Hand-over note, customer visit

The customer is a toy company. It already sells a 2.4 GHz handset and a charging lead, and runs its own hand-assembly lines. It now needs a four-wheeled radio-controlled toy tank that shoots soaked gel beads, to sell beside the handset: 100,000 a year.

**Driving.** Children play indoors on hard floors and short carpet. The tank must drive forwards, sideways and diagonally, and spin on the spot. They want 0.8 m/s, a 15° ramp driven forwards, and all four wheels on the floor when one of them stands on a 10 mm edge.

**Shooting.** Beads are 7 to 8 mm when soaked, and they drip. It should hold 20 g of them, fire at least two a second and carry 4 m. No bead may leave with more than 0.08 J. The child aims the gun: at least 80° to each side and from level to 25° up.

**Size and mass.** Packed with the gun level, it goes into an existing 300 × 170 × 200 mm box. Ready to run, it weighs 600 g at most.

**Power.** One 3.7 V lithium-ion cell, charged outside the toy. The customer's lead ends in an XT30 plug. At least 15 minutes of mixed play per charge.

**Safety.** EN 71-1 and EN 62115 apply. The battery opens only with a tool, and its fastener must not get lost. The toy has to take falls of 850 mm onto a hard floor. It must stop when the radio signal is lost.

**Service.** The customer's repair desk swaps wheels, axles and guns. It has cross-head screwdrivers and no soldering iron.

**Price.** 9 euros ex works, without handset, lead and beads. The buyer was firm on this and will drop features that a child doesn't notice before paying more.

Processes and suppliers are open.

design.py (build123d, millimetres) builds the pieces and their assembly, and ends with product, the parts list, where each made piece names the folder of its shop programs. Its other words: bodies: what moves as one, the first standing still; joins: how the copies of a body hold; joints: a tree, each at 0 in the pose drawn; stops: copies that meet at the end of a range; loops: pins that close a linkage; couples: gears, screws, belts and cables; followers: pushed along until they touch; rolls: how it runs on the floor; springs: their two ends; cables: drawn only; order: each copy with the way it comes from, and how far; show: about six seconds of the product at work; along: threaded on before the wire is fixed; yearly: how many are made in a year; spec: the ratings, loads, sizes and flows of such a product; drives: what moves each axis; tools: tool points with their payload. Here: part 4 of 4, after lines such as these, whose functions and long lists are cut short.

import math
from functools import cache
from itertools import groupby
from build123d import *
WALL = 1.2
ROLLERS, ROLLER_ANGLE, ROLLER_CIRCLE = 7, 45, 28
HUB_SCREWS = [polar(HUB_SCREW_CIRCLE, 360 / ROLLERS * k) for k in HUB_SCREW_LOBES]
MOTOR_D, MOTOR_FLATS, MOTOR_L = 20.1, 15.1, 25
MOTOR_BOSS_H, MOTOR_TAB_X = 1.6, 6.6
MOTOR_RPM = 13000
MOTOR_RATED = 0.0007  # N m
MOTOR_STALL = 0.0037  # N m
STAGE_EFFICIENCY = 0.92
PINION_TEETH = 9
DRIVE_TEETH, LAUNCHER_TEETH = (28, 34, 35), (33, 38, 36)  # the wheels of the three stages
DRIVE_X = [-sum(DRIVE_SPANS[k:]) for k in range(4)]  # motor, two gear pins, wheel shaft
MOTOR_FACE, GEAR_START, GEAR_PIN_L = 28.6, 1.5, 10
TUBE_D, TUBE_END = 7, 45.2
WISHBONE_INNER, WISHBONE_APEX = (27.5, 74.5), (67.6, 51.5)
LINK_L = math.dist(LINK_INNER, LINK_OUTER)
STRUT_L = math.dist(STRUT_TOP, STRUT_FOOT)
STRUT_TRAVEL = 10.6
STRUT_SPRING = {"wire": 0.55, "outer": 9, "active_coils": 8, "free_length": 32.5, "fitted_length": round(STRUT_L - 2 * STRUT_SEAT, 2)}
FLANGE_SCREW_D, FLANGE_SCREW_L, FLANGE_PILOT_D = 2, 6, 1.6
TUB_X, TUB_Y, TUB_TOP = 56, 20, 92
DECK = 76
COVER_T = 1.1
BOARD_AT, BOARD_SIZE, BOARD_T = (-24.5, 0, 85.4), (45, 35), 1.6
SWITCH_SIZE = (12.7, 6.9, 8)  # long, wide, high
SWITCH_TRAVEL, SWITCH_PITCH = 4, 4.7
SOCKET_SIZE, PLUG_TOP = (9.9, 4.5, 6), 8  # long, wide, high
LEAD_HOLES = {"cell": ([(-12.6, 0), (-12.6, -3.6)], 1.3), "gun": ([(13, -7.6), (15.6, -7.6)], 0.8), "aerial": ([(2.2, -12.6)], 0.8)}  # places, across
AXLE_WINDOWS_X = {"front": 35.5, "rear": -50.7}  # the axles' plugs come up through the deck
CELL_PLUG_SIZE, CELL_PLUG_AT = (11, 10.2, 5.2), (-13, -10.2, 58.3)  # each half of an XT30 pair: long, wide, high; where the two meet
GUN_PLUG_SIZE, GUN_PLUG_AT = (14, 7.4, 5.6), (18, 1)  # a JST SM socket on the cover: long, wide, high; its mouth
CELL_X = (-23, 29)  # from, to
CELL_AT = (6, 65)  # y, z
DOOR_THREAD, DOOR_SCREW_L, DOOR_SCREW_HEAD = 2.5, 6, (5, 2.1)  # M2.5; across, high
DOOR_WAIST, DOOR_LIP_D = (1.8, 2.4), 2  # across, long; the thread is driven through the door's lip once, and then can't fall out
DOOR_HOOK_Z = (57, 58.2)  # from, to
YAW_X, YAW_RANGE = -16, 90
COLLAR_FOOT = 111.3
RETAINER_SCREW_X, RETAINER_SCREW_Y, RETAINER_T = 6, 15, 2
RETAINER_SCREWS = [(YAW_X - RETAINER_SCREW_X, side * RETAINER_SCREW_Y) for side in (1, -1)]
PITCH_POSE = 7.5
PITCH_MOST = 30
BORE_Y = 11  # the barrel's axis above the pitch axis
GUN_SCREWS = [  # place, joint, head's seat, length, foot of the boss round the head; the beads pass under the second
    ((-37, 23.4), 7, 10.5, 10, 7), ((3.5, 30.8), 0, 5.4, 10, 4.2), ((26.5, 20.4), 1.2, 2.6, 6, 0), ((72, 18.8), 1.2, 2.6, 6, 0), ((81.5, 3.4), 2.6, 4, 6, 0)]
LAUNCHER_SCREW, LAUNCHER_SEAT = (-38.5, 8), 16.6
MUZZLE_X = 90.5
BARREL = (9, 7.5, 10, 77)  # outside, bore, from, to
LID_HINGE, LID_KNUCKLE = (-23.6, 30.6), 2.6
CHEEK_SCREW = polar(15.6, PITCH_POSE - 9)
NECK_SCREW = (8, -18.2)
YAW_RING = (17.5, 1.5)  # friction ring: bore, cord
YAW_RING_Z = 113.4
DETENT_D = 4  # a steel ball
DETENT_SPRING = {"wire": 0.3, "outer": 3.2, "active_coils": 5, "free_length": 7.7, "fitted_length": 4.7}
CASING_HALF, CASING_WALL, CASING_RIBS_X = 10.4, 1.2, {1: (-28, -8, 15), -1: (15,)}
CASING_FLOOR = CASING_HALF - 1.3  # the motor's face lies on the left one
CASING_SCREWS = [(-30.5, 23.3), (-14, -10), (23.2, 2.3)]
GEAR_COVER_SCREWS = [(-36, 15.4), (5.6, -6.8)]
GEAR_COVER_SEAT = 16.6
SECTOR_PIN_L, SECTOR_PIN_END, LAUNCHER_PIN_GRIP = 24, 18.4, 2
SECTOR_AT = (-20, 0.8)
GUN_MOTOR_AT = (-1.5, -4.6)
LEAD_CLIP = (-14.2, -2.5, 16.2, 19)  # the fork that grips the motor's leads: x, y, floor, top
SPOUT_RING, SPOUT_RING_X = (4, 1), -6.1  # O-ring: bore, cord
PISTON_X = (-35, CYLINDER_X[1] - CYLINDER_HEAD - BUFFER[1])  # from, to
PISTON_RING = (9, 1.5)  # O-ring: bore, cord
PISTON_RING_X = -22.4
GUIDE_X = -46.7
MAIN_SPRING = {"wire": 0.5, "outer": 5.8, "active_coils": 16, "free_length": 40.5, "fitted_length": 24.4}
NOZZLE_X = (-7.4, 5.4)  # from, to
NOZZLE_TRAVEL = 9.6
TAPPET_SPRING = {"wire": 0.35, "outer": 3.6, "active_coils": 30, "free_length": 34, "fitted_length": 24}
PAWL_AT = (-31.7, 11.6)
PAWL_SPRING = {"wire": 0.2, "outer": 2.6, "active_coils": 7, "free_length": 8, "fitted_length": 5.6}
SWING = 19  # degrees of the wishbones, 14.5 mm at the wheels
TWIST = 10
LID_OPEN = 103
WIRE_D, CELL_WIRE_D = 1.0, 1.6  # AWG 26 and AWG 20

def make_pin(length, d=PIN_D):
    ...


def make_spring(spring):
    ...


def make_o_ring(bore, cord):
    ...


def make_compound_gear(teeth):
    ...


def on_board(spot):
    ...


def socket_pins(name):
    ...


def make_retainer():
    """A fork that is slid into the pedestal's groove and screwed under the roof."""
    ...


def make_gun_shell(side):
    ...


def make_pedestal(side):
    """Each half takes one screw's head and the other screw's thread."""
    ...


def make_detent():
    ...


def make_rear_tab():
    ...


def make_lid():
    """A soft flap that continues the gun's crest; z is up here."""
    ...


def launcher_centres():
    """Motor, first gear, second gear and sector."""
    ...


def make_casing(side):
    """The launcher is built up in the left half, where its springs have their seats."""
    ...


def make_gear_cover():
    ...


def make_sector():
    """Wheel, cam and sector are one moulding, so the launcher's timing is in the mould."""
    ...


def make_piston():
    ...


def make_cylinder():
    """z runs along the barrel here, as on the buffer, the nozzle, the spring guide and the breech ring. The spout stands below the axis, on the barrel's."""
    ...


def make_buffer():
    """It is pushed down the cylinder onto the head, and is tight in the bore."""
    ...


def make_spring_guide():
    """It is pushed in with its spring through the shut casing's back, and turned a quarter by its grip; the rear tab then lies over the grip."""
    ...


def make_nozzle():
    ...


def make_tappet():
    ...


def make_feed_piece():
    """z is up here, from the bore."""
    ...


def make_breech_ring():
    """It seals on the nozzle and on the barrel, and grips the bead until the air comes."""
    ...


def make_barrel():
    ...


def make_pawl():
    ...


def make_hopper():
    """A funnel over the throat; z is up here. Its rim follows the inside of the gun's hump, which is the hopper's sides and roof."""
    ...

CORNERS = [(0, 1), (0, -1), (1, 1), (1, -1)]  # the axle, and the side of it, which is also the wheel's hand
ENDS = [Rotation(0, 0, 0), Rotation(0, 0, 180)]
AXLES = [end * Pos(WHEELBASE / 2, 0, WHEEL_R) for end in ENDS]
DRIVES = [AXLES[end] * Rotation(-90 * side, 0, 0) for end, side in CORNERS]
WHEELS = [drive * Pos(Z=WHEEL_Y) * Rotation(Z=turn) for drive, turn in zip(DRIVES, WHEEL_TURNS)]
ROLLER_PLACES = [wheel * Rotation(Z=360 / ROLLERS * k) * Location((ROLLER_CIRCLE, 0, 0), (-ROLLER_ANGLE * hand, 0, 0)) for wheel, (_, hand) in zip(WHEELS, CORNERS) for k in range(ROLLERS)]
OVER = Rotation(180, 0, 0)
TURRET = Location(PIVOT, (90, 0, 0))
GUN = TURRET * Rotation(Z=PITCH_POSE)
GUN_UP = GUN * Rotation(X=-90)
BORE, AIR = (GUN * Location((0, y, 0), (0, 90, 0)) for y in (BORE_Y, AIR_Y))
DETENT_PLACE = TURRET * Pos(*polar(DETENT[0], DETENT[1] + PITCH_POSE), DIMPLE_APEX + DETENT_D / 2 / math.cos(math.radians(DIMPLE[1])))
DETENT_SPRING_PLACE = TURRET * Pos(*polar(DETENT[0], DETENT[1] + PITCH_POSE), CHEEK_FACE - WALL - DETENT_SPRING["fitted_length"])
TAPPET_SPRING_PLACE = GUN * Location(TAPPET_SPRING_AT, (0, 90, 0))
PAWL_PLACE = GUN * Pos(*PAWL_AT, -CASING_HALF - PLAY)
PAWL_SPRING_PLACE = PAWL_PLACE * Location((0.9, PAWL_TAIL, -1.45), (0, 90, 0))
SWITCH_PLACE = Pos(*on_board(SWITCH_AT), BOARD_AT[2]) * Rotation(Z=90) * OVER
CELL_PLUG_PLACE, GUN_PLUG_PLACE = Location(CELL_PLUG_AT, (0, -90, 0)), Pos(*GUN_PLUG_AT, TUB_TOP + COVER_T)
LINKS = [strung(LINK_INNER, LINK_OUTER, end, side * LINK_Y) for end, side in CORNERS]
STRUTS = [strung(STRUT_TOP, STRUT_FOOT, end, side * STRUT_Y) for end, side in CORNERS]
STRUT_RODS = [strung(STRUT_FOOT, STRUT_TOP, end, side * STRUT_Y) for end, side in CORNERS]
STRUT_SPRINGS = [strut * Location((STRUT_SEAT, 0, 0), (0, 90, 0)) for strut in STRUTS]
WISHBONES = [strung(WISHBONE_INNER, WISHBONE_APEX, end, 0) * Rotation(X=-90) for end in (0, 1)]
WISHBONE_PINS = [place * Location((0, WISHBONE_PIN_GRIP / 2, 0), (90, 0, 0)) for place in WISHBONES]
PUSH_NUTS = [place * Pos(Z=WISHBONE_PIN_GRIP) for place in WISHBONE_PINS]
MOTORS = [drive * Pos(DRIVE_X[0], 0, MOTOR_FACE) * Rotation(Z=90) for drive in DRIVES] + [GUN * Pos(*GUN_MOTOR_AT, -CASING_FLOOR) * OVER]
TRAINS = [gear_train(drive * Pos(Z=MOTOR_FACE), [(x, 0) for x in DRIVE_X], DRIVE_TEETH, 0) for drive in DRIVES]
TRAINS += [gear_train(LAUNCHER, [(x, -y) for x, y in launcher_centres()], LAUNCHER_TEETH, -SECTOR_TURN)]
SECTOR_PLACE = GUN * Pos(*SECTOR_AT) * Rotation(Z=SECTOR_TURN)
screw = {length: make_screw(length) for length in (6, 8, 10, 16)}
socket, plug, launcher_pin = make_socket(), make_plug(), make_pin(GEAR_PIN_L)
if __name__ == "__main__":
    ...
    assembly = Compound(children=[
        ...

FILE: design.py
        Location((YAW_X, 0, COLLAR_FOOT - RETAINER_T), (0, 0, 180)) * make_retainer(),  # Retainer-1
        *[Pos(*spot, COLLAR_FOOT - RETAINER_T) * OVER * screw[6] for spot in RETAINER_SCREWS],  # Retainer screw
        TURRET * make_pedestal(1),  # Right pedestal half-1
        TURRET * make_pedestal(-1),  # Left pedestal half-1
        *[TURRET * place * Pos(Z=2) * screw[8] for place in (Pos(*CHEEK_SCREW), Pos(*NECK_SCREW) * OVER)],  # Pedestal screw
        Pos(YAW_X, 0, YAW_RING_Z) * make_o_ring(*YAW_RING),  # Friction ring-1
        DETENT_PLACE * make_detent(),  # Detent-1
        DETENT_SPRING_PLACE * make_spring(DETENT_SPRING),  # Detent spring-1
        GUN * make_gun_shell(1),  # Right gun shell-1
        GUN * make_gun_shell(-1),  # Left gun shell-1
        *[GUN * Pos(*spot, seat) * screw[length] for spot, _, seat, length, _ in GUN_SCREWS[:2]],  # Long gun screw
        *[GUN * Pos(*spot, seat) * screw[length] for spot, _, seat, length, _ in GUN_SCREWS[2:]],  # Gun screw
        GUN * Pos(*LAUNCHER_SCREW, LAUNCHER_SEAT) * screw[6],  # Launcher screw-1
        GUN * make_rear_tab(),  # Rear tab-1
        GUN_UP * make_hopper(),  # Hopper-1
        GUN_UP * make_lid(),  # Hopper lid-1
        GUN * make_casing(1),  # Right casing-1
        GUN * make_casing(-1),  # Left casing-1
        *[GUN * Pos(*spot, CASING_HALF) * screw[16] for spot in CASING_SCREWS],  # Casing screw
        GUN * make_gear_cover(),  # Gear cover-1
        *[GUN * Pos(*spot, -GEAR_COVER_SEAT) * OVER * screw[6] for spot in GEAR_COVER_SCREWS],  # Gear cover screw
        TRAINS[4][1] * make_compound_gear(LAUNCHER_TEETH[0]),  # First launcher gear-1
        TRAINS[4][2] * make_compound_gear(LAUNCHER_TEETH[1]),  # Second launcher gear-1
        *[GUN * Pos(*spot, LAUNCHER_PIN_GRIP - CASING_HALF - GEAR_PIN_L) * launcher_pin for spot in (*launcher_centres()[1:3], PAWL_AT)],  # Launcher pin
        SECTOR_PLACE * make_sector(),  # Sector gear-1
        GUN * Pos(*SECTOR_AT, -SECTOR_PIN_END) * make_pin(SECTOR_PIN_L),  # Sector pin-1
        PAWL_PLACE * make_pawl(),  # Pawl-1
        PAWL_SPRING_PLACE * make_spring(PAWL_SPRING),  # Pawl spring-1
        GUN * make_piston(),  # Piston-1
        AIR * Pos(Z=PISTON_RING_X) * make_o_ring(*PISTON_RING),  # Piston ring-1
        AIR * make_cylinder(),  # Cylinder-1
        AIR * Pos(Z=PISTON_X[1]) * make_buffer(),  # Buffer-1
        BORE * Pos(Z=SPOUT_RING_X) * make_o_ring(*SPOUT_RING),  # Spout ring-1
        AIR * Pos(Z=GUIDE_X) * make_spring_guide(),  # Spring guide-1
        AIR * Pos(Z=GUIDE_X) * make_spring(MAIN_SPRING),  # Main spring-1
        BORE * make_nozzle(),  # Nozzle-1
        GUN * make_tappet(),  # Tappet plate-1
        TAPPET_SPRING_PLACE * make_spring(TAPPET_SPRING),  # Tappet spring-1
        GUN_UP * Pos(Z=BORE_Y) * make_feed_piece(),  # Feed piece-1
        BORE * Pos(Z=NOZZLE_X[1]) * make_breech_ring(),  # Breech ring-1
        BORE * Pos(Z=BARREL[2]) * make_barrel(),  # Barrel-1
    ])


def point(place, *local):
    return [round(v, 4) for v in (place * Pos(*local, *[0] * (3 - len(local)))).position]


def way(place, *local):
    return [round(v, 5) for v in Plane(place).from_local_coords(local) - place.position]


def copies(name, count, group=0):
    return [f"{name}-{count * group + k + 1}" for k in range(count)]


def made(material, finish, *names):
    return {name: {"folder": name.lower().replace(" ", "_"), "material": material, "finish": finish} for name in names}


def bought(size, *names, **words):
    return {name: {"bought": size, **words} for name in names}


def joint(name, kind, on, place, moves=None, axis=(0, 0, 1), **words):
    return {"name": name, "type": kind, "on": on, "moves": moves or name, "at": point(place), "axis": way(place, *axis), **words}


def seated(copy, place, spring, first, second):
    return {"copy": copy, "from": [first, point(place)], "to": [second, point(place, 0, 0, spring["fitted_length"])]}


def put(names, place=Location(), direction=(0, 0, 1), travel=30, **words):
    return {"put": [names] if isinstance(names, str) else names, "from": way(place, *direction), "travel": travel, **words}


def group(name, *steps):
    return {"group": name, "steps": list(steps)}


END_NAMES = ["front", "rear"]
CORNER_NAMES = ["front left", "front right", "rear right", "rear left"]
GREY, BLACK, WHITE = "#7b7b80 plastic", "#1c1c1e plastic", "#eeeae0 plastic"
UP, DOWN, AHEAD, BEHIND = (0, 0, 1), (0, 0, -1), (1, 0, 0), (-1, 0, 0)

pieces = {
    **made("ABS", GREY, "Body shell", "Right pedestal half", "Left pedestal half", "Right gun shell", "Left gun shell", "Outer hub A", "Outer hub B", "Inner hub A", "Inner hub B"),
    **made("ABS", BLACK, "Chassis tub", "Chassis cover", "Battery door", "Upper axle housing", "Lower axle housing", "Retainer", "Rear tab", "Right casing", "Left casing", "Gear cover",
              "Cylinder", "Feed piece"),
    **made("PA6", BLACK, "Lower link", "Wishbone", "Piston"),
    **made("acetal (POM)", BLACK, "Strut body", "Strut rod"),
    **made("acetal (POM)", WHITE, "Pinion", "First drive gear", "Second drive gear", "Output gear", "Coupler", "First launcher gear", "Second launcher gear", "Sector gear",
              "Pawl", "Spring guide", "Nozzle", "Tappet plate"),
    **made("TPE", "#e8c80a plastic", "Roller tyre"),
    **made("TPE", GREY, "Hopper lid"),
    **made("PP", WHITE, "Hopper", "Roller core"),
    **made("silicone", WHITE, "Breech ring", "Buffer"),
    **made("cold-heading steel C10C", "zinc steel", "Wheel shaft", "Wishbone pin", "Sector pin", "Launcher pin"),
    **made("stainless steel 420", "stainless steel", "Roller pin"),
    **made("spring steel", "spring steel", "Main spring", "Tappet spring", "Pawl spring", "Detent spring"),
    **made("spring steel", "blackened steel", "Strut spring"),
    **made("aluminium 6063-T6", "aluminium", "Barrel"),
    **made("FR4", "green", "Board"),
    **bought("TAPPING 2.3x6", "Wheel screw", "Retainer screw", "Gun screw", "Launcher screw", "Gear cover screw"),
    **bought("TAPPING 2.3x8", "Cover screw", "Board screw", "Axle screw", "Ear screw", "Hub screw", "Body screw", "Pedestal screw"),
    **bought("TAPPING 2.3x10", "Long gun screw"),
    **bought("TAPPING 2.3x16", "Casing screw"),
    **bought("washer-head tapping screw 2 x 6, head 6.5", "Chassis pivot screw", "Axle pivot screw", "Apex screw", material="steel", finish="blackened steel", grams=0.42,
             threads=[{"male": True, "d": FLANGE_SCREW_D, "pitch": -0.9, "from": [0, 0, 0], "to": [0, 0, -FLANGE_SCREW_L]}]),
    **bought("captive pan head screw M2.5 x 6, waisted to 1.8", "Door screw", material="steel", finish="zinc steel", grams=0.42,
             threads=[{"male": True, "d": DOOR_THREAD, "pitch": 0.45, "from": [0, 0, -DOOR_WAIST[1]], "to": [0, 0, -DOOR_SCREW_L]}]),
    **bought("ISO4032 M2.5", "Door nut"),
    **bought("ISO2338 2x10", "Gear pin"),
    **bought("round push-on clip for a 2 mm shaft, 6 across", "Push nut", material="spring steel", finish="blackened steel", grams=0.05),
    **bought("ORING {}x{}".format(*YAW_RING), "Friction ring", material="silicone"),  # greased, and squeezed by a tenth
    **bought(f"BALL {DETENT_D}", "Detent"),
    **bought("ORING {}x{}".format(*SPOUT_RING), "Spout ring", material="silicone"),  # 40 Shore A and greased, so that the tappet's spring shuts the nozzle over it
    **bought("ORING {}x{}".format(*PISTON_RING), "Piston ring", material="silicone"),  # 40 Shore A and greased: it drags under 1 N
    **bought("small brushed DC motor 130, 3.7 V, 13000 rpm, knurled shaft, with 100 nF suppressor", "Motor", material="steel", finish="zinc steel", grams=16.6),
    **bought("small brushed DC motor 130, 3.7 V, 13000 rpm, knurled shaft, with 100 nF suppressor", "Motor shaft", material="steel", finish="steel", grams=0.27),
    **bought("slide switch SPDT, silver contacts, 6 A, 12.7 x 6.9, 4 mm travel, lever 4", "Switch", material="steel", finish="zinc steel", grams=1.54),
    **bought("slide switch SPDT, silver contacts, 6 A, 12.7 x 6.9, 4 mm travel, lever 4", "Switch lever", material="acetal (POM)", finish=BLACK, grams=0.3),
    **bought("Li-ion cell 14500, 3.7 V 800 mAh, 8 A, with protection board, thermistor and lead", "Cell", material="steel", finish="blue plastic", grams=20),
    **bought("JST PH socket B4B-PH-K, 4 poles, 2 A", "Axle socket", material="PA6", finish=WHITE, grams=0.25),
    **bought("JST PH plug PHR-4, 4 poles, 2 A", "Axle plug", material="PA6", finish=WHITE, grams=0.25),
    **bought("JST SM in-line socket, 2 poles, 3 A", "Launcher socket", material="PA6", finish=BLACK, grams=0.5),
    **bought("JST SM in-line plug, 2 poles, 3 A", "Launcher plug", material="PA6", finish=BLACK, grams=0.45),
    **bought("XT30 in-line connector, male, 2 poles, 15 A", "Cell socket", material="PA6", finish="#e8c80a plastic", grams=0.9),
    **bought("XT30 in-line connector, female, 2 poles, 15 A", "Cell plug", material="PA6", finish="#e8c80a plastic", grams=1),
}

bodies = {"chassis": ["Chassis tub-1"], "switch": ["Switch lever-1"]}
PLUGGED = [("Axle plug-1", "Axle socket-1"), ("Axle plug-2", "Axle socket-2"), ("Cell plug-1", "Cell socket-1"), ("Launcher plug-1", "Launcher socket-1")]
joins = [["Switch-1", "Board-1", "solder"], *[[socket, "Board-1", "solder"] for _, socket in PLUGGED[:2]], *[[*pair, "press"] for pair in PLUGGED]]  # the plugs hold by their contacts and locking ribs
joins += [[pin, "Chassis tub-1", "press"] for pin in copies("Wishbone pin", 2)] + [["Door nut-1", "Chassis tub-1", "press"], ["Launcher socket-1", "Chassis cover-1", "snap"]]
joins += [[nut, pin, "clamp"] for nut, pin in zip(copies("Push nut", 2), copies("Wishbone pin", 2))]
joints = [joint("switch", "slide", "chassis", SWITCH_PLACE * Pos(Z=SWITCH_SIZE[2]), axis=AHEAD, range=[0, SWITCH_TRAVEL])]
loops, couples, stops, springs, drives, order = [], [], [], [], [], []


def add_gearing(n, name, carrier, output, gears, teeth):
    """Motor n and its three stages, down to the joint that it drives; the ratings are those at 3.7 V on the motor's terminals."""
    stages = [f"{name} motor", f"{name} first gear", f"{name} second gear", output]
    bodies.update({stages[0]: [f"Motor shaft-{n}", f"Pinion-{n}"], stages[1]: [gears[0]], stages[2]: [gears[1]]})
    joins.append([f"Pinion-{n}", f"Motor shaft-{n}", "press"])
    joints.extend(joint(stage, "hinge", carrier, place, axis=axis) for stage, place, axis in zip(stages, TRAINS[n - 1], (UP, UP, DOWN)))
    meshing = [f"Pinion-{n}", *gears]
    couples.extend({"follows": stages[k], "drive": stages[k + 1], "ratio": -teeth[k] / PINION_TEETH * (-1 if (n, k) == (5, 2) else 1), "between": meshing[k:k + 2]} for k in (2, 1, 0))
    ratio = math.prod(teeth) / PINION_TEETH ** 3
    gain = ratio * STAGE_EFFICIENCY ** 3
    drives.append({"joint": output, "by": [f"Motor-{n}", f"Motor shaft-{n}"], "rated": round(MOTOR_RATED * gain, 3), "peak": round(MOTOR_STALL * gain, 3), "speed": round(6 * MOTOR_RPM / ratio)})
    order.append(group(f"{name} motor", {"put": [f"Motor-{n}", f"Motor shaft-{n}"]}, put(f"Pinion-{n}", MOTORS[n - 1], travel=10)))


for end, name in enumerate(END_NAMES):
    n, axle = end + 1, f"{name} axle"
    bodies[f"{name} wishbone"] = [f"Wishbone-{n}"]
    bodies[axle] = [f"Upper axle housing-{n}", f"Lower axle housing-{n}", f"Apex screw-{n}", *copies("Axle screw", 2, end), *copies("Ear screw", 2, end), *copies("Motor", 2, end),
                    *copies("Gear pin", 4, end), *copies("Axle pivot screw", 4, end)]
    joints += [joint(f"{name} swing", "hinge", "chassis", WISHBONES[end], f"{name} wishbone", (0, -1, 0), range=[0, SWING]),
               joint(f"{name} twist", "ball", f"{name} wishbone", ENDS[end] * Pos(WISHBONE_APEX[0], 0, WISHBONE_APEX[1]), axle, AHEAD,
                     range={"tilt": [-SWING, SWING], "lean": [-SWING, SWING], "turn": [-TWIST, TWIST]}, after={f"{name} swing": SWING / 2}, lifted=True)]

for k, ((end, hand), name) in enumerate(zip(CORNERS, CORNER_NAMES)):
    n, axle, wheel = k + 1, f"{END_NAMES[end]} axle", f"{name} wheel"
    outer, inner = (f"{hub} hub {'A' if hand > 0 else 'B'}-{end + 1}" for hub in ("Outer", "Inner"))
    bodies[wheel] = [f"Wheel shaft-{n}", f"Output gear-{n}", f"Coupler-{n}", outer, inner, f"Wheel screw-{n}", *copies("Hub screw", len(HUB_SCREWS), k), *copies("Roller pin", ROLLERS, k)]
    joins += [[f"Output gear-{n}", f"Wheel shaft-{n}", "press"], [f"Coupler-{n}", f"Wheel shaft-{n}", "press"]]
    joints.append(joint(wheel, "hinge", axle, DRIVES[k] * Pos(Z=TUBE_END)))
    add_gearing(n, name, axle, wheel, [f"First drive gear-{n}", f"Second drive gear-{n}", f"Output gear-{n}"], DRIVE_TEETH)
    rollers = range(ROLLERS * k + 1, ROLLERS * n + 1)
    for r in rollers:
        bodies[f"roller {r}"] = [f"Roller tyre-{r}", f"Roller core-{r}"]
        joins.append([f"Roller tyre-{r}", f"Roller core-{r}", "press"])
        joints.append(joint(f"roller {r}", "hinge", wheel, ROLLER_PLACES[r - 1]))
        order.append(group(f"roller {r}", {"put": [f"Roller core-{r}"]}, put(f"Roller tyre-{r}", ROLLER_PLACES[r - 1], travel=40), put(f"Roller pin-{r}", ROLLER_PLACES[r - 1], travel=45)))
    bodies |= {f"{name} link": [f"Lower link-{n}"], f"{name} strut": [f"Strut body-{n}"], f"{name} rod": [f"Strut rod-{n}"]}
    rocking = {"tilt": [-12, 12], "lean": [-12, 12], "turn": [-30, 30]}
    joints += [joint(f"{name} link", "ball", "chassis", LINKS[k], range=rocking), joint(f"{name} strut", "ball", "chassis", STRUTS[k], range=rocking),
               joint(f"{name} rod", "slide", f"{name} strut", STRUTS[k] * Pos(X=STRUT_L / 2), axis=BEHIND, range=[0, STRUT_TRAVEL])]
    loops += [{"type": "ball", "between": [f"{name} link", axle], "at": point(LINKS[k], LINK_L), "axis": [0, 1, 0]},
              {"type": "ball", "between": [f"{name} rod", axle], "at": point(STRUT_RODS[k]), "axis": [0, 1, 0]}]
    stops += [{"joint": f"{name} rod", "at": at_end, "between": [f"Strut rod-{n}", f"Strut body-{n}"]} for at_end in (0, STRUT_TRAVEL)]
    springs.append(seated(f"Strut spring-{n}", STRUT_SPRINGS[k], STRUT_SPRING, f"{name} strut", f"{name} rod"))
    order += [group(wheel, {"put": [outer]}, *[put(f"@roller {r}", ROLLER_PLACES[r - 1], DOWN, 50) for r in rollers], put(inner, WHEELS[k], DOWN, 40), put(copies("Hub screw", len(HUB_SCREWS), k), WHEELS[k], DOWN)),
              group(f"{name} shaft", {"put": [f"Wheel shaft-{n}"]}, put(f"Output gear-{n}", DRIVES[k]), put(f"Coupler-{n}", DRIVES[k], travel=12)),
              group(f"{name} first gear", {"put": [f"First drive gear-{n}"]}, put(f"Gear pin-{2 * n - 1}", DRIVES[k], travel=12)),
              group(f"{name} second gear", {"put": [f"Second drive gear-{n}"]}, put(f"Gear pin-{2 * n}", DRIVES[k], travel=12)),
              group(f"{name} gearing", {"put": [f"@{name} first gear"]}, put(f"@{name} second gear", DRIVES[k], travel=12), put(f"@{name} motor", DRIVES[k], DOWN, 12),
                    {"put": [f"@{name} shaft"], "path": [way(DRIVES[k], 0, 0, -4), way(DRIVES[k], 20, 0, 0)]}),
              group(f"{name} strut", {"put": [f"Strut body-{n}"]}, put(f"Strut spring-{n}", STRUTS[k], AHEAD),
                    put(f"Strut rod-{n}", STRUTS[k], AHEAD, turn={"at": point(STRUTS[k]), "axis": way(STRUTS[k], *AHEAD), "angle": 90}))]

for end, name in enumerate(END_NAMES):
    order.append(group(f"{name} axle", {"put": [f"Lower axle housing-{end + 1}"]},
                       *[put(f"@{corner} gearing") for corner in CORNER_NAMES[2 * end:2 * end + 2]],
                       put(f"Upper axle housing-{end + 1}"), put(copies("Axle screw", 2, end)), put(copies("Ear screw", 2, end), direction=DOWN)))

bodies |= {
    "turret": ["Right pedestal half-1", "Left pedestal half-1", "Friction ring-1", *copies("Pedestal screw", 2)],
    "detent": ["Detent-1"],
    "gun": ["Right gun shell-1", "Left gun shell-1", *copies("Long gun screw", 2), *copies("Gun screw", 3), "Launcher screw-1", "Rear tab-1", "Hopper-1", "Right casing-1", "Left casing-1",
            *copies("Casing screw", 3), "Gear cover-1", *copies("Gear cover screw", 2), "Motor-5", *copies("Launcher pin", 3), "Sector pin-1", "Cylinder-1", "Spring guide-1", "Feed piece-1",
            "Buffer-1", "Spout ring-1", "Breech ring-1", "Barrel-1"],
    "lid": ["Hopper lid-1"],
    "sector": ["Sector gear-1"],
    "pawl": ["Pawl-1"],
    "piston": ["Piston-1", "Piston ring-1"],
    "tappet": ["Tappet plate-1", "Nozzle-1"],
}
joins += [[pin, "Left casing-1", "press"] for pin in copies("Launcher pin", 3)] + [["Sector pin-1", "Right casing-1", "press"], ["Buffer-1", "Cylinder-1", "press"]]
joints += [
    joint("yaw", "hinge", "chassis", Pos(YAW_X, 0, YAW_RING_Z), "turret", range=[-YAW_RANGE, YAW_RANGE], holds_by=["Friction ring-1", "Body shell-1"]),
    joint("pitch", "hinge", "turret", TURRET, "gun", range=[-PITCH_POSE, PITCH_MOST - PITCH_POSE], holds_by=["Detent-1", "Right gun shell-1"]),
    joint("detent", "slide", "turret", DETENT_PLACE, range=[0, 0.7]),
    joint("lid", "hinge", "gun", GUN * Pos(*LID_HINGE), range=[0, LID_OPEN], holds_by=["Hopper lid-1", "Right gun shell-1"]),
    joint("sector", "hinge", "gun", SECTOR_PLACE),
    joint("pawl", "hinge", "gun", PAWL_PLACE, range=[-10, 0]),
    joint("piston", "slide", "gun", AIR * Pos(Z=PISTON_RING_X), axis=DOWN, range=[0, PISTON_X[0] - GUIDE_X]),
    joint("tappet", "slide", "gun", BORE * Pos(Z=NOZZLE_X[0]), axis=DOWN, range=[0, NOZZLE_TRAVEL]),
]
add_gearing(5, "launcher", "gun", "sector", ["First launcher gear-1", "Second launcher gear-1", "Sector gear-1"], LAUNCHER_TEETH)
stops += [{"joint": "yaw", "at": side * YAW_RANGE, "between": [half, "Body shell-1"]} for side, half in ((1, "Left pedestal half-1"), (-1, "Right pedestal half-1"))]
stops += [{"joint": "pitch", "at": angle - PITCH_POSE, "between": ["Right gun shell-1", "Right pedestal half-1"]} for angle in (0, PITCH_MOST)]
stops += [*[{"joint": "lid", "at": angle, "between": ["Hopper lid-1", "Right gun shell-1"]} for angle in (0, LID_OPEN)], {"joint": "piston", "at": 0, "between": ["Piston-1", "Buffer-1"]},
          {"joint": "tappet", "at": 0, "between": ["Nozzle-1", "Breech ring-1"]}]
springs += [seated("Main spring-1", AIR * Pos(Z=GUIDE_X), MAIN_SPRING, "gun", "piston"), seated("Tappet spring-1", TAPPET_SPRING_PLACE, TAPPET_SPRING, "gun", "tappet"),
            seated("Pawl spring-1", PAWL_SPRING_PLACE, PAWL_SPRING, "pawl", "gun"), seated("Detent spring-1", DETENT_SPRING_PLACE, DETENT_SPRING, "detent", "turret")]

order += [
    group("piston", {"put": ["Piston-1"]}, put("Piston ring-1", BORE, travel=8)),
    group("breech", {"put": ["Feed piece-1"]}, put("Breech ring-1", BORE, travel=12), put("Barrel-1", BORE, travel=12)),
    group("air unit", {"put": ["Cylinder-1"]}, put("Buffer-1", BORE, DOWN, 20), put("Spout ring-1", BORE, travel=5), put("@piston", BORE, DOWN), put("Nozzle-1", BORE, travel=6), put("@breech", BORE, travel=15)),
    group("right casing", {"put": ["Right casing-1"]}, put("Sector pin-1", GUN, DOWN)),
    group("tappet", {"put": ["Tappet plate-1"]}, put("Tappet spring-1", BORE, DOWN, 16)),
    group("launcher", {"put": ["Left casing-1"]}, put(copies("Launcher pin", 3), GUN, DOWN, 5), put("@tappet", GUN), put("@launcher motor", GUN), put("@air unit", GUN), put("@right casing", GUN, travel=40),
          put(copies("Casing screw", 3), GUN), put("Main spring-1", BORE, DOWN), put("Spring guide-1", BORE, DOWN, 20, turn={"at": point(AIR), "axis": way(AIR, *UP), "angle": 90}),
          put("Sector gear-1", GUN, DOWN), put("First launcher gear-1", GUN, DOWN), put("Second launcher gear-1", GUN, DOWN), put("Pawl-1", GUN, DOWN), put("Pawl spring-1", GUN, DOWN),
          put("Gear cover-1", GUN, DOWN), put(copies("Gear cover screw", 2), GUN, DOWN), put("Hopper-1", GUN_UP)),
    group("gun", {"put": ["Left gun shell-1"]}, put("@launcher", GUN, travel=40), put("Rear tab-1", GUN), put("Hopper lid-1", GUN), put("Right gun shell-1", GUN),
          put([*copies("Long gun screw", 2), *copies("Gun screw", 3), "Launcher screw-1"], GUN)),
    group("turret", {"put": ["Right pedestal half-1"]}, put("Detent spring-1", GUN, DOWN), put("Detent-1", GUN, DOWN), put("@gun", GUN, DOWN, 50), put("Left pedestal half-1", GUN, DOWN, 40),
          put("Pedestal screw-1", GUN), put("Pedestal screw-2", GUN, DOWN), put("Friction ring-1", direction=DOWN, travel=8)),
    group("top", {"put": ["Body shell-1"]}, put("@turret", travel=15), {"put": ["Retainer-1"], "path": [[-17, 0, 0], [0, 0, -60]]}, put(copies("Retainer screw", 2), direction=DOWN)),
    group("board", {"put": ["Board-1"]}, put(copies("Axle socket", 2), travel=8), put(["Switch-1", "Switch lever-1"], direction=DOWN, travel=8)),
    {"put": ["Chassis tub-1"]}, put("Door nut-1", travel=35), put("@board"), put(copies("Board screw", 2)),
]
for end, name in enumerate(END_NAMES):
    order += [put(f"Wishbone-{end + 1}", WISHBONES[end], AHEAD), put(f"Wishbone pin-{end + 1}", WISHBONE_PINS[end], DOWN, 55), put(f"Push nut-{end + 1}", PUSH_NUTS[end], travel=5),
              {"put": [f"@{name} axle"], "path": [way(ENDS[end], 0, -5, 0), [0, 0, -30]]}, put(f"Apex screw-{end + 1}", ENDS[end], (0, 1, 0), 8)]
for k, name in enumerate(CORNER_NAMES):
    order += [put(f"Lower link-{k + 1}", DRIVES[k]), put(f"@{name} strut", DRIVES[k]), put(copies("Chassis pivot screw", 2, k) + copies("Axle pivot screw", 2, k), DRIVES[k])]
order += [put(copies("Axle plug", 2), travel=10), put("Chassis cover-1", travel=35), put(copies("Cover screw", 4)), put("Launcher socket-1", travel=10), put("Launcher plug-1", direction=(0, 1, 0), travel=10),
          put("@top", travel=60), put(copies("Body screw", 4), direction=DOWN, travel=90)]
for k, name in enumerate(CORNER_NAMES):
    order += [put(f"@{name} wheel", WHEELS[k]), put(f"Wheel screw-{k + 1}", WHEELS[k])]
order += [group("cell plug", {"put": ["Cell socket-1"]}, put("Cell plug-1", CELL_PLUG_PLACE, travel=8)), put("Cell-1", direction=DOWN), put("@cell plug", direction=DOWN),
          put("Battery door-1", direction=(0, -1, -1), travel=15, turn={"at": [0, TUB_Y - 1, DOOR_HOOK_Z[0]], "axis": [1, 0, 0], "angle": 25}), put("Door screw-1", direction=DOWN)]


def wire(colour, d, *runs):
    """Each run is a body, a frame, and spots in that frame with the wire's heading there."""
    return {"d": d, "finish": f"{colour} rubber", "through": [[body, point(frame, *spot), way(frame, *Vector(heading).normalized())] for body, frame, spots in runs for spot, heading in spots]}


BOARD_TOP = BOARD_AT[2] + BOARD_T
cables = []
for end, name in enumerate(END_NAMES):
    for pole, (side, tab) in enumerate(((-1, 1), (-1, -1), (1, -1), (1, 1))):
        (x, y), z, window = on_board(socket_pins(name)[pole]), BOARD_TOP + PLUG_TOP, AXLE_WINDOWS_X[name]
        lane, out = 1.1 * (pole - 1.5), 1 - 2 * end
        in_axle = [((DRIVE_X[0] - 0.9, side * out * 1.1, tab * MOTOR_TAB_X), (-0.3, 0, -tab)), ((DRIVE_X[0] - 8.3, lane * out, 0), BEHIND), ((DRIVE_X[0] - 11, lane * out, 0), BEHIND)]
        in_chassis = [((window + 1, lane, 56), UP), ((window, lane, DECK + WALL), UP), ((28, y, 84), BEHIND), ((9, y, 86), (-1, 0, 0.3))] if name == "front" else [
            ((-39, lane, 43), (0.3, 0, 1)), ((-43, lane, 62), (-0.5, 0, 1)), ((window, lane, DECK + WALL), UP), ((window + 3.5, (lane + y) / 2, 89.5), (1, 0.4, 0.7))]
        over = [((x + 7.5 * out, y, z), (-0.2 * out, 0, 1)), ((x + 3.5 * out, y, z + 4), (-out, 0, 0)), ((x, y, z), DOWN)]
        cables.append(wire("red" if tab > 0 else "black", WIRE_D, (f"{name} axle", AXLES[end], in_axle), ("chassis", Location(), in_chassis + over)))
for pole, (colour, side) in enumerate((("black", -1), ("red", 1))):
    (x, y), (px, py), z = on_board(LEAD_HOLES["gun"][0][pole]), GUN_PLUG_AT, TUB_TOP + COVER_T + GUN_PLUG_SIZE[2] / 2
    tab = GUN_MOTOR_AT[0] + side * MOTOR_TAB_X, GUN_MOTOR_AT[1] + 0.9, MOTOR_L - CASING_FLOOR + 2.1
    in_gun = [(tab, (-1, 0.4, 0)), ((*LEAD_CLIP[:2], LEAD_CLIP[2] + 0.6 + 1.1 * pole), BEHIND), ((-19.5 - 1.1 * pole, -9, 15.5), (0, -1, -0.3))]
    in_neck = [((-9, -19, 13.5 - 1.2 * pole), (1, 0, -0.2)), ((-3.6 - 1.2 * pole, -19.3, 7.5), DOWN), ((-4 - 1.2 * pole, -24, 2.5), (0, -1, 0))]
    slack = [((YAW_X - 4, -8 - pole, 105), (-1, -0.3, 0)), ((YAW_X - 20 - pole, 0, 105), (0, 1, 0)), ((YAW_X - 11, 8 + pole, 105.5), AHEAD),  # for the yaw, and to lift the body off
             ((px - 10, 15 + pole, 104), (1, 0.2, -0.3)), ((px + 1.25 * side, py + 12, z + 1), (0, -1, -0.3)), ((px + 1.25 * side, py + 8, z), (0, -1, 0))]
    cables.append(wire(colour, WIRE_D, ("gun", GUN, in_gun), ("turret", TURRET, in_neck), ("chassis", Location(), slack)))
    lane, notch = px + 0.55 * side, TUB_TOP - WIRE_D / 2 + 0.05
    pigtail = [((x, y, BOARD_TOP), UP), ((x + 4, y + side, BOARD_TOP + 3.5), AHEAD), ((px - 6, y + side, 89), AHEAD), ((lane, 4 - TUB_Y, notch), (0, -1, 0)), ((lane, -TUB_Y - 1, notch), (0, -1, 0)),
               ((lane, -TUB_Y - 1, notch + 6), (0, 1, 0)), ((px + 1.25 * side, py - GUN_PLUG_SIZE[0], z), (0, 1, 0))]
    cables.append(wire(colour, WIRE_D, ("chassis", Location(), pigtail)))

for pole, (colour, side) in enumerate((("red", 1), ("black", -1))):
    (x, y), (px, py, pz), long = on_board(LEAD_HOLES["cell"][0][pole]), CELL_PLUG_AT, CELL_PLUG_SIZE[0]
    lead = [((CELL_X[0], CELL_AT[0] - 1 + 2 * pole, CELL_AT[1] - 2 - 2 * pole), BEHIND), ((CELL_X[0] - 4 - 1.6 * pole, -1, 61 - 2.7 * pole), (0, -1, 0)), ((px - long, py + 2.5 * side, pz), AHEAD)]
    pigtail = [((x, y, BOARD_AT[2]), DOWN), ((x + 6, y - 2, 80.5), AHEAD), ((-16, -5.4 + side, 80.5), AHEAD), ((-7, -5.4 + side, DECK), (0.5, 0, -1)),  # with slack to take the plug out in the hand
               ((4 + pole, -5.4 + side, 68), (0.3, 0, -1)), ((3.5 + pole, py + 2.5 * side, pz + 2), (-0.6, 0, -1)), ((px + long, py + 2.5 * side, pz), BEHIND)]
    cables += [wire(colour, CELL_WIRE_D, ("chassis", Location(), run)) for run in (lead, pigtail)]
cables.append(wire("black", 0.7, ("chassis", Pos(*on_board(LEAD_HOLES["aerial"][0][0]), BOARD_TOP), [((0, 0, 0), UP), ((-5, 0, 9), BEHIND), ((-21, 0, 9), BEHIND)])))  # quarter-wave aerial

product = {
    "name": "RC gel-blaster tank on mecanum wheels",
    "yearly": 100000,
    "pieces": pieces,
    "bodies": bodies,
    "joins": joins,
    "joints": joints,
    "stops": stops,
    "loops": loops,
    "couples": couples,
    "followers": [{"joint": "piston", "between": ["Piston-1", "Sector gear-1"], "toward": -1}, {"joint": "tappet", "between": ["Tappet plate-1", "Sector gear-1"], "toward": -1},
                  {"joint": "pawl", "between": ["Pawl-1", "Sector gear-1"], "toward": 1}, {"joint": "detent", "between": ["Detent-1", "Right gun shell-1"], "toward": -1}],
    "springs": springs,
    "rolls": {"along": [1, 0, 0], "wheels": [[f"{name} wheel", *copies("Roller tyre", ROLLERS, k)] for k, name in enumerate(CORNER_NAMES)]},
    "drives": drives,
    # A shot: the main spring gives 4.3 to 7.2 N over the piston's 10.8 mm, asks 30 N mm of the sector and drives 1.1 cm3 of air; beads of 7 to 8 leave at 9 to 18 m/s, with 0.04 J at most, about three times a second.
    "tools": [{"on": "Barrel-1", "at": point(GUN, MUZZLE_X, BORE_Y), "payload_kg": 0.02}],
    # Rails: the cell gives 3.7 V, 2 A running, and its protection opens at 8 A; it reaches the board by the XT30 plug, at which it is charged, and the 6 A slide switch, which cuts all drives.
    # With all five motors stalled it gives 5.3 A (6 A when full) and sags to 2.6 V. An MCP1700 makes 3.3 V, 30 mA for the radio and the controller, and follows the cell below that:
    # both run down to 1.9 V. The controller brakes a motor before it reverses it, and stops all when the signal is lost.
    # Each motor hangs behind a resettable fuse of its own (holds 0.5 A, opens at 1 A), which cuts a stall off in under a second.
    # A wheel's motor (0.37 A running, 1.4 A stalled behind fuse and bridge) hangs on a DRV8837 (1.8 A from 0 to 11 V, with current and heat limits) by two leads and its axle's PH plug.
    # The launcher's motor (0.4 A, 1.5 A stalled) hangs on two AO3400A side by side (5.7 A each) by two leads through the turret's spigot and the SM plug on the cover. There are no brakes, encoders or sensors.
    "cables": cables,
    "order": order,
    "show": [{"move": {"roll": 120}, "seconds": 1}, {"move": {"roll": 170, "front swing": 11, "front twist.turn": 7}, "seconds": 0.5},
             {"move": {"roll": 220, "front swing": 0, "front twist.turn": 0, "rear swing": 11, "rear twist.turn": -7}, "seconds": 0.5},
             {"move": {"roll": 270, "rear swing": 0, "rear twist.turn": 0}, "seconds": 0.5}, {"move": {"yaw": -60, "pitch": 15}, "seconds": 1.2},
             {"move": {"sector": 720}, "seconds": 1.7, "steady": True}, {"move": {"yaw": 40, "pitch": 0}, "seconds": 1.1}],
    "spec": {"size": [260, 150, 170], "grams": 460, "volts": 3.7},
}
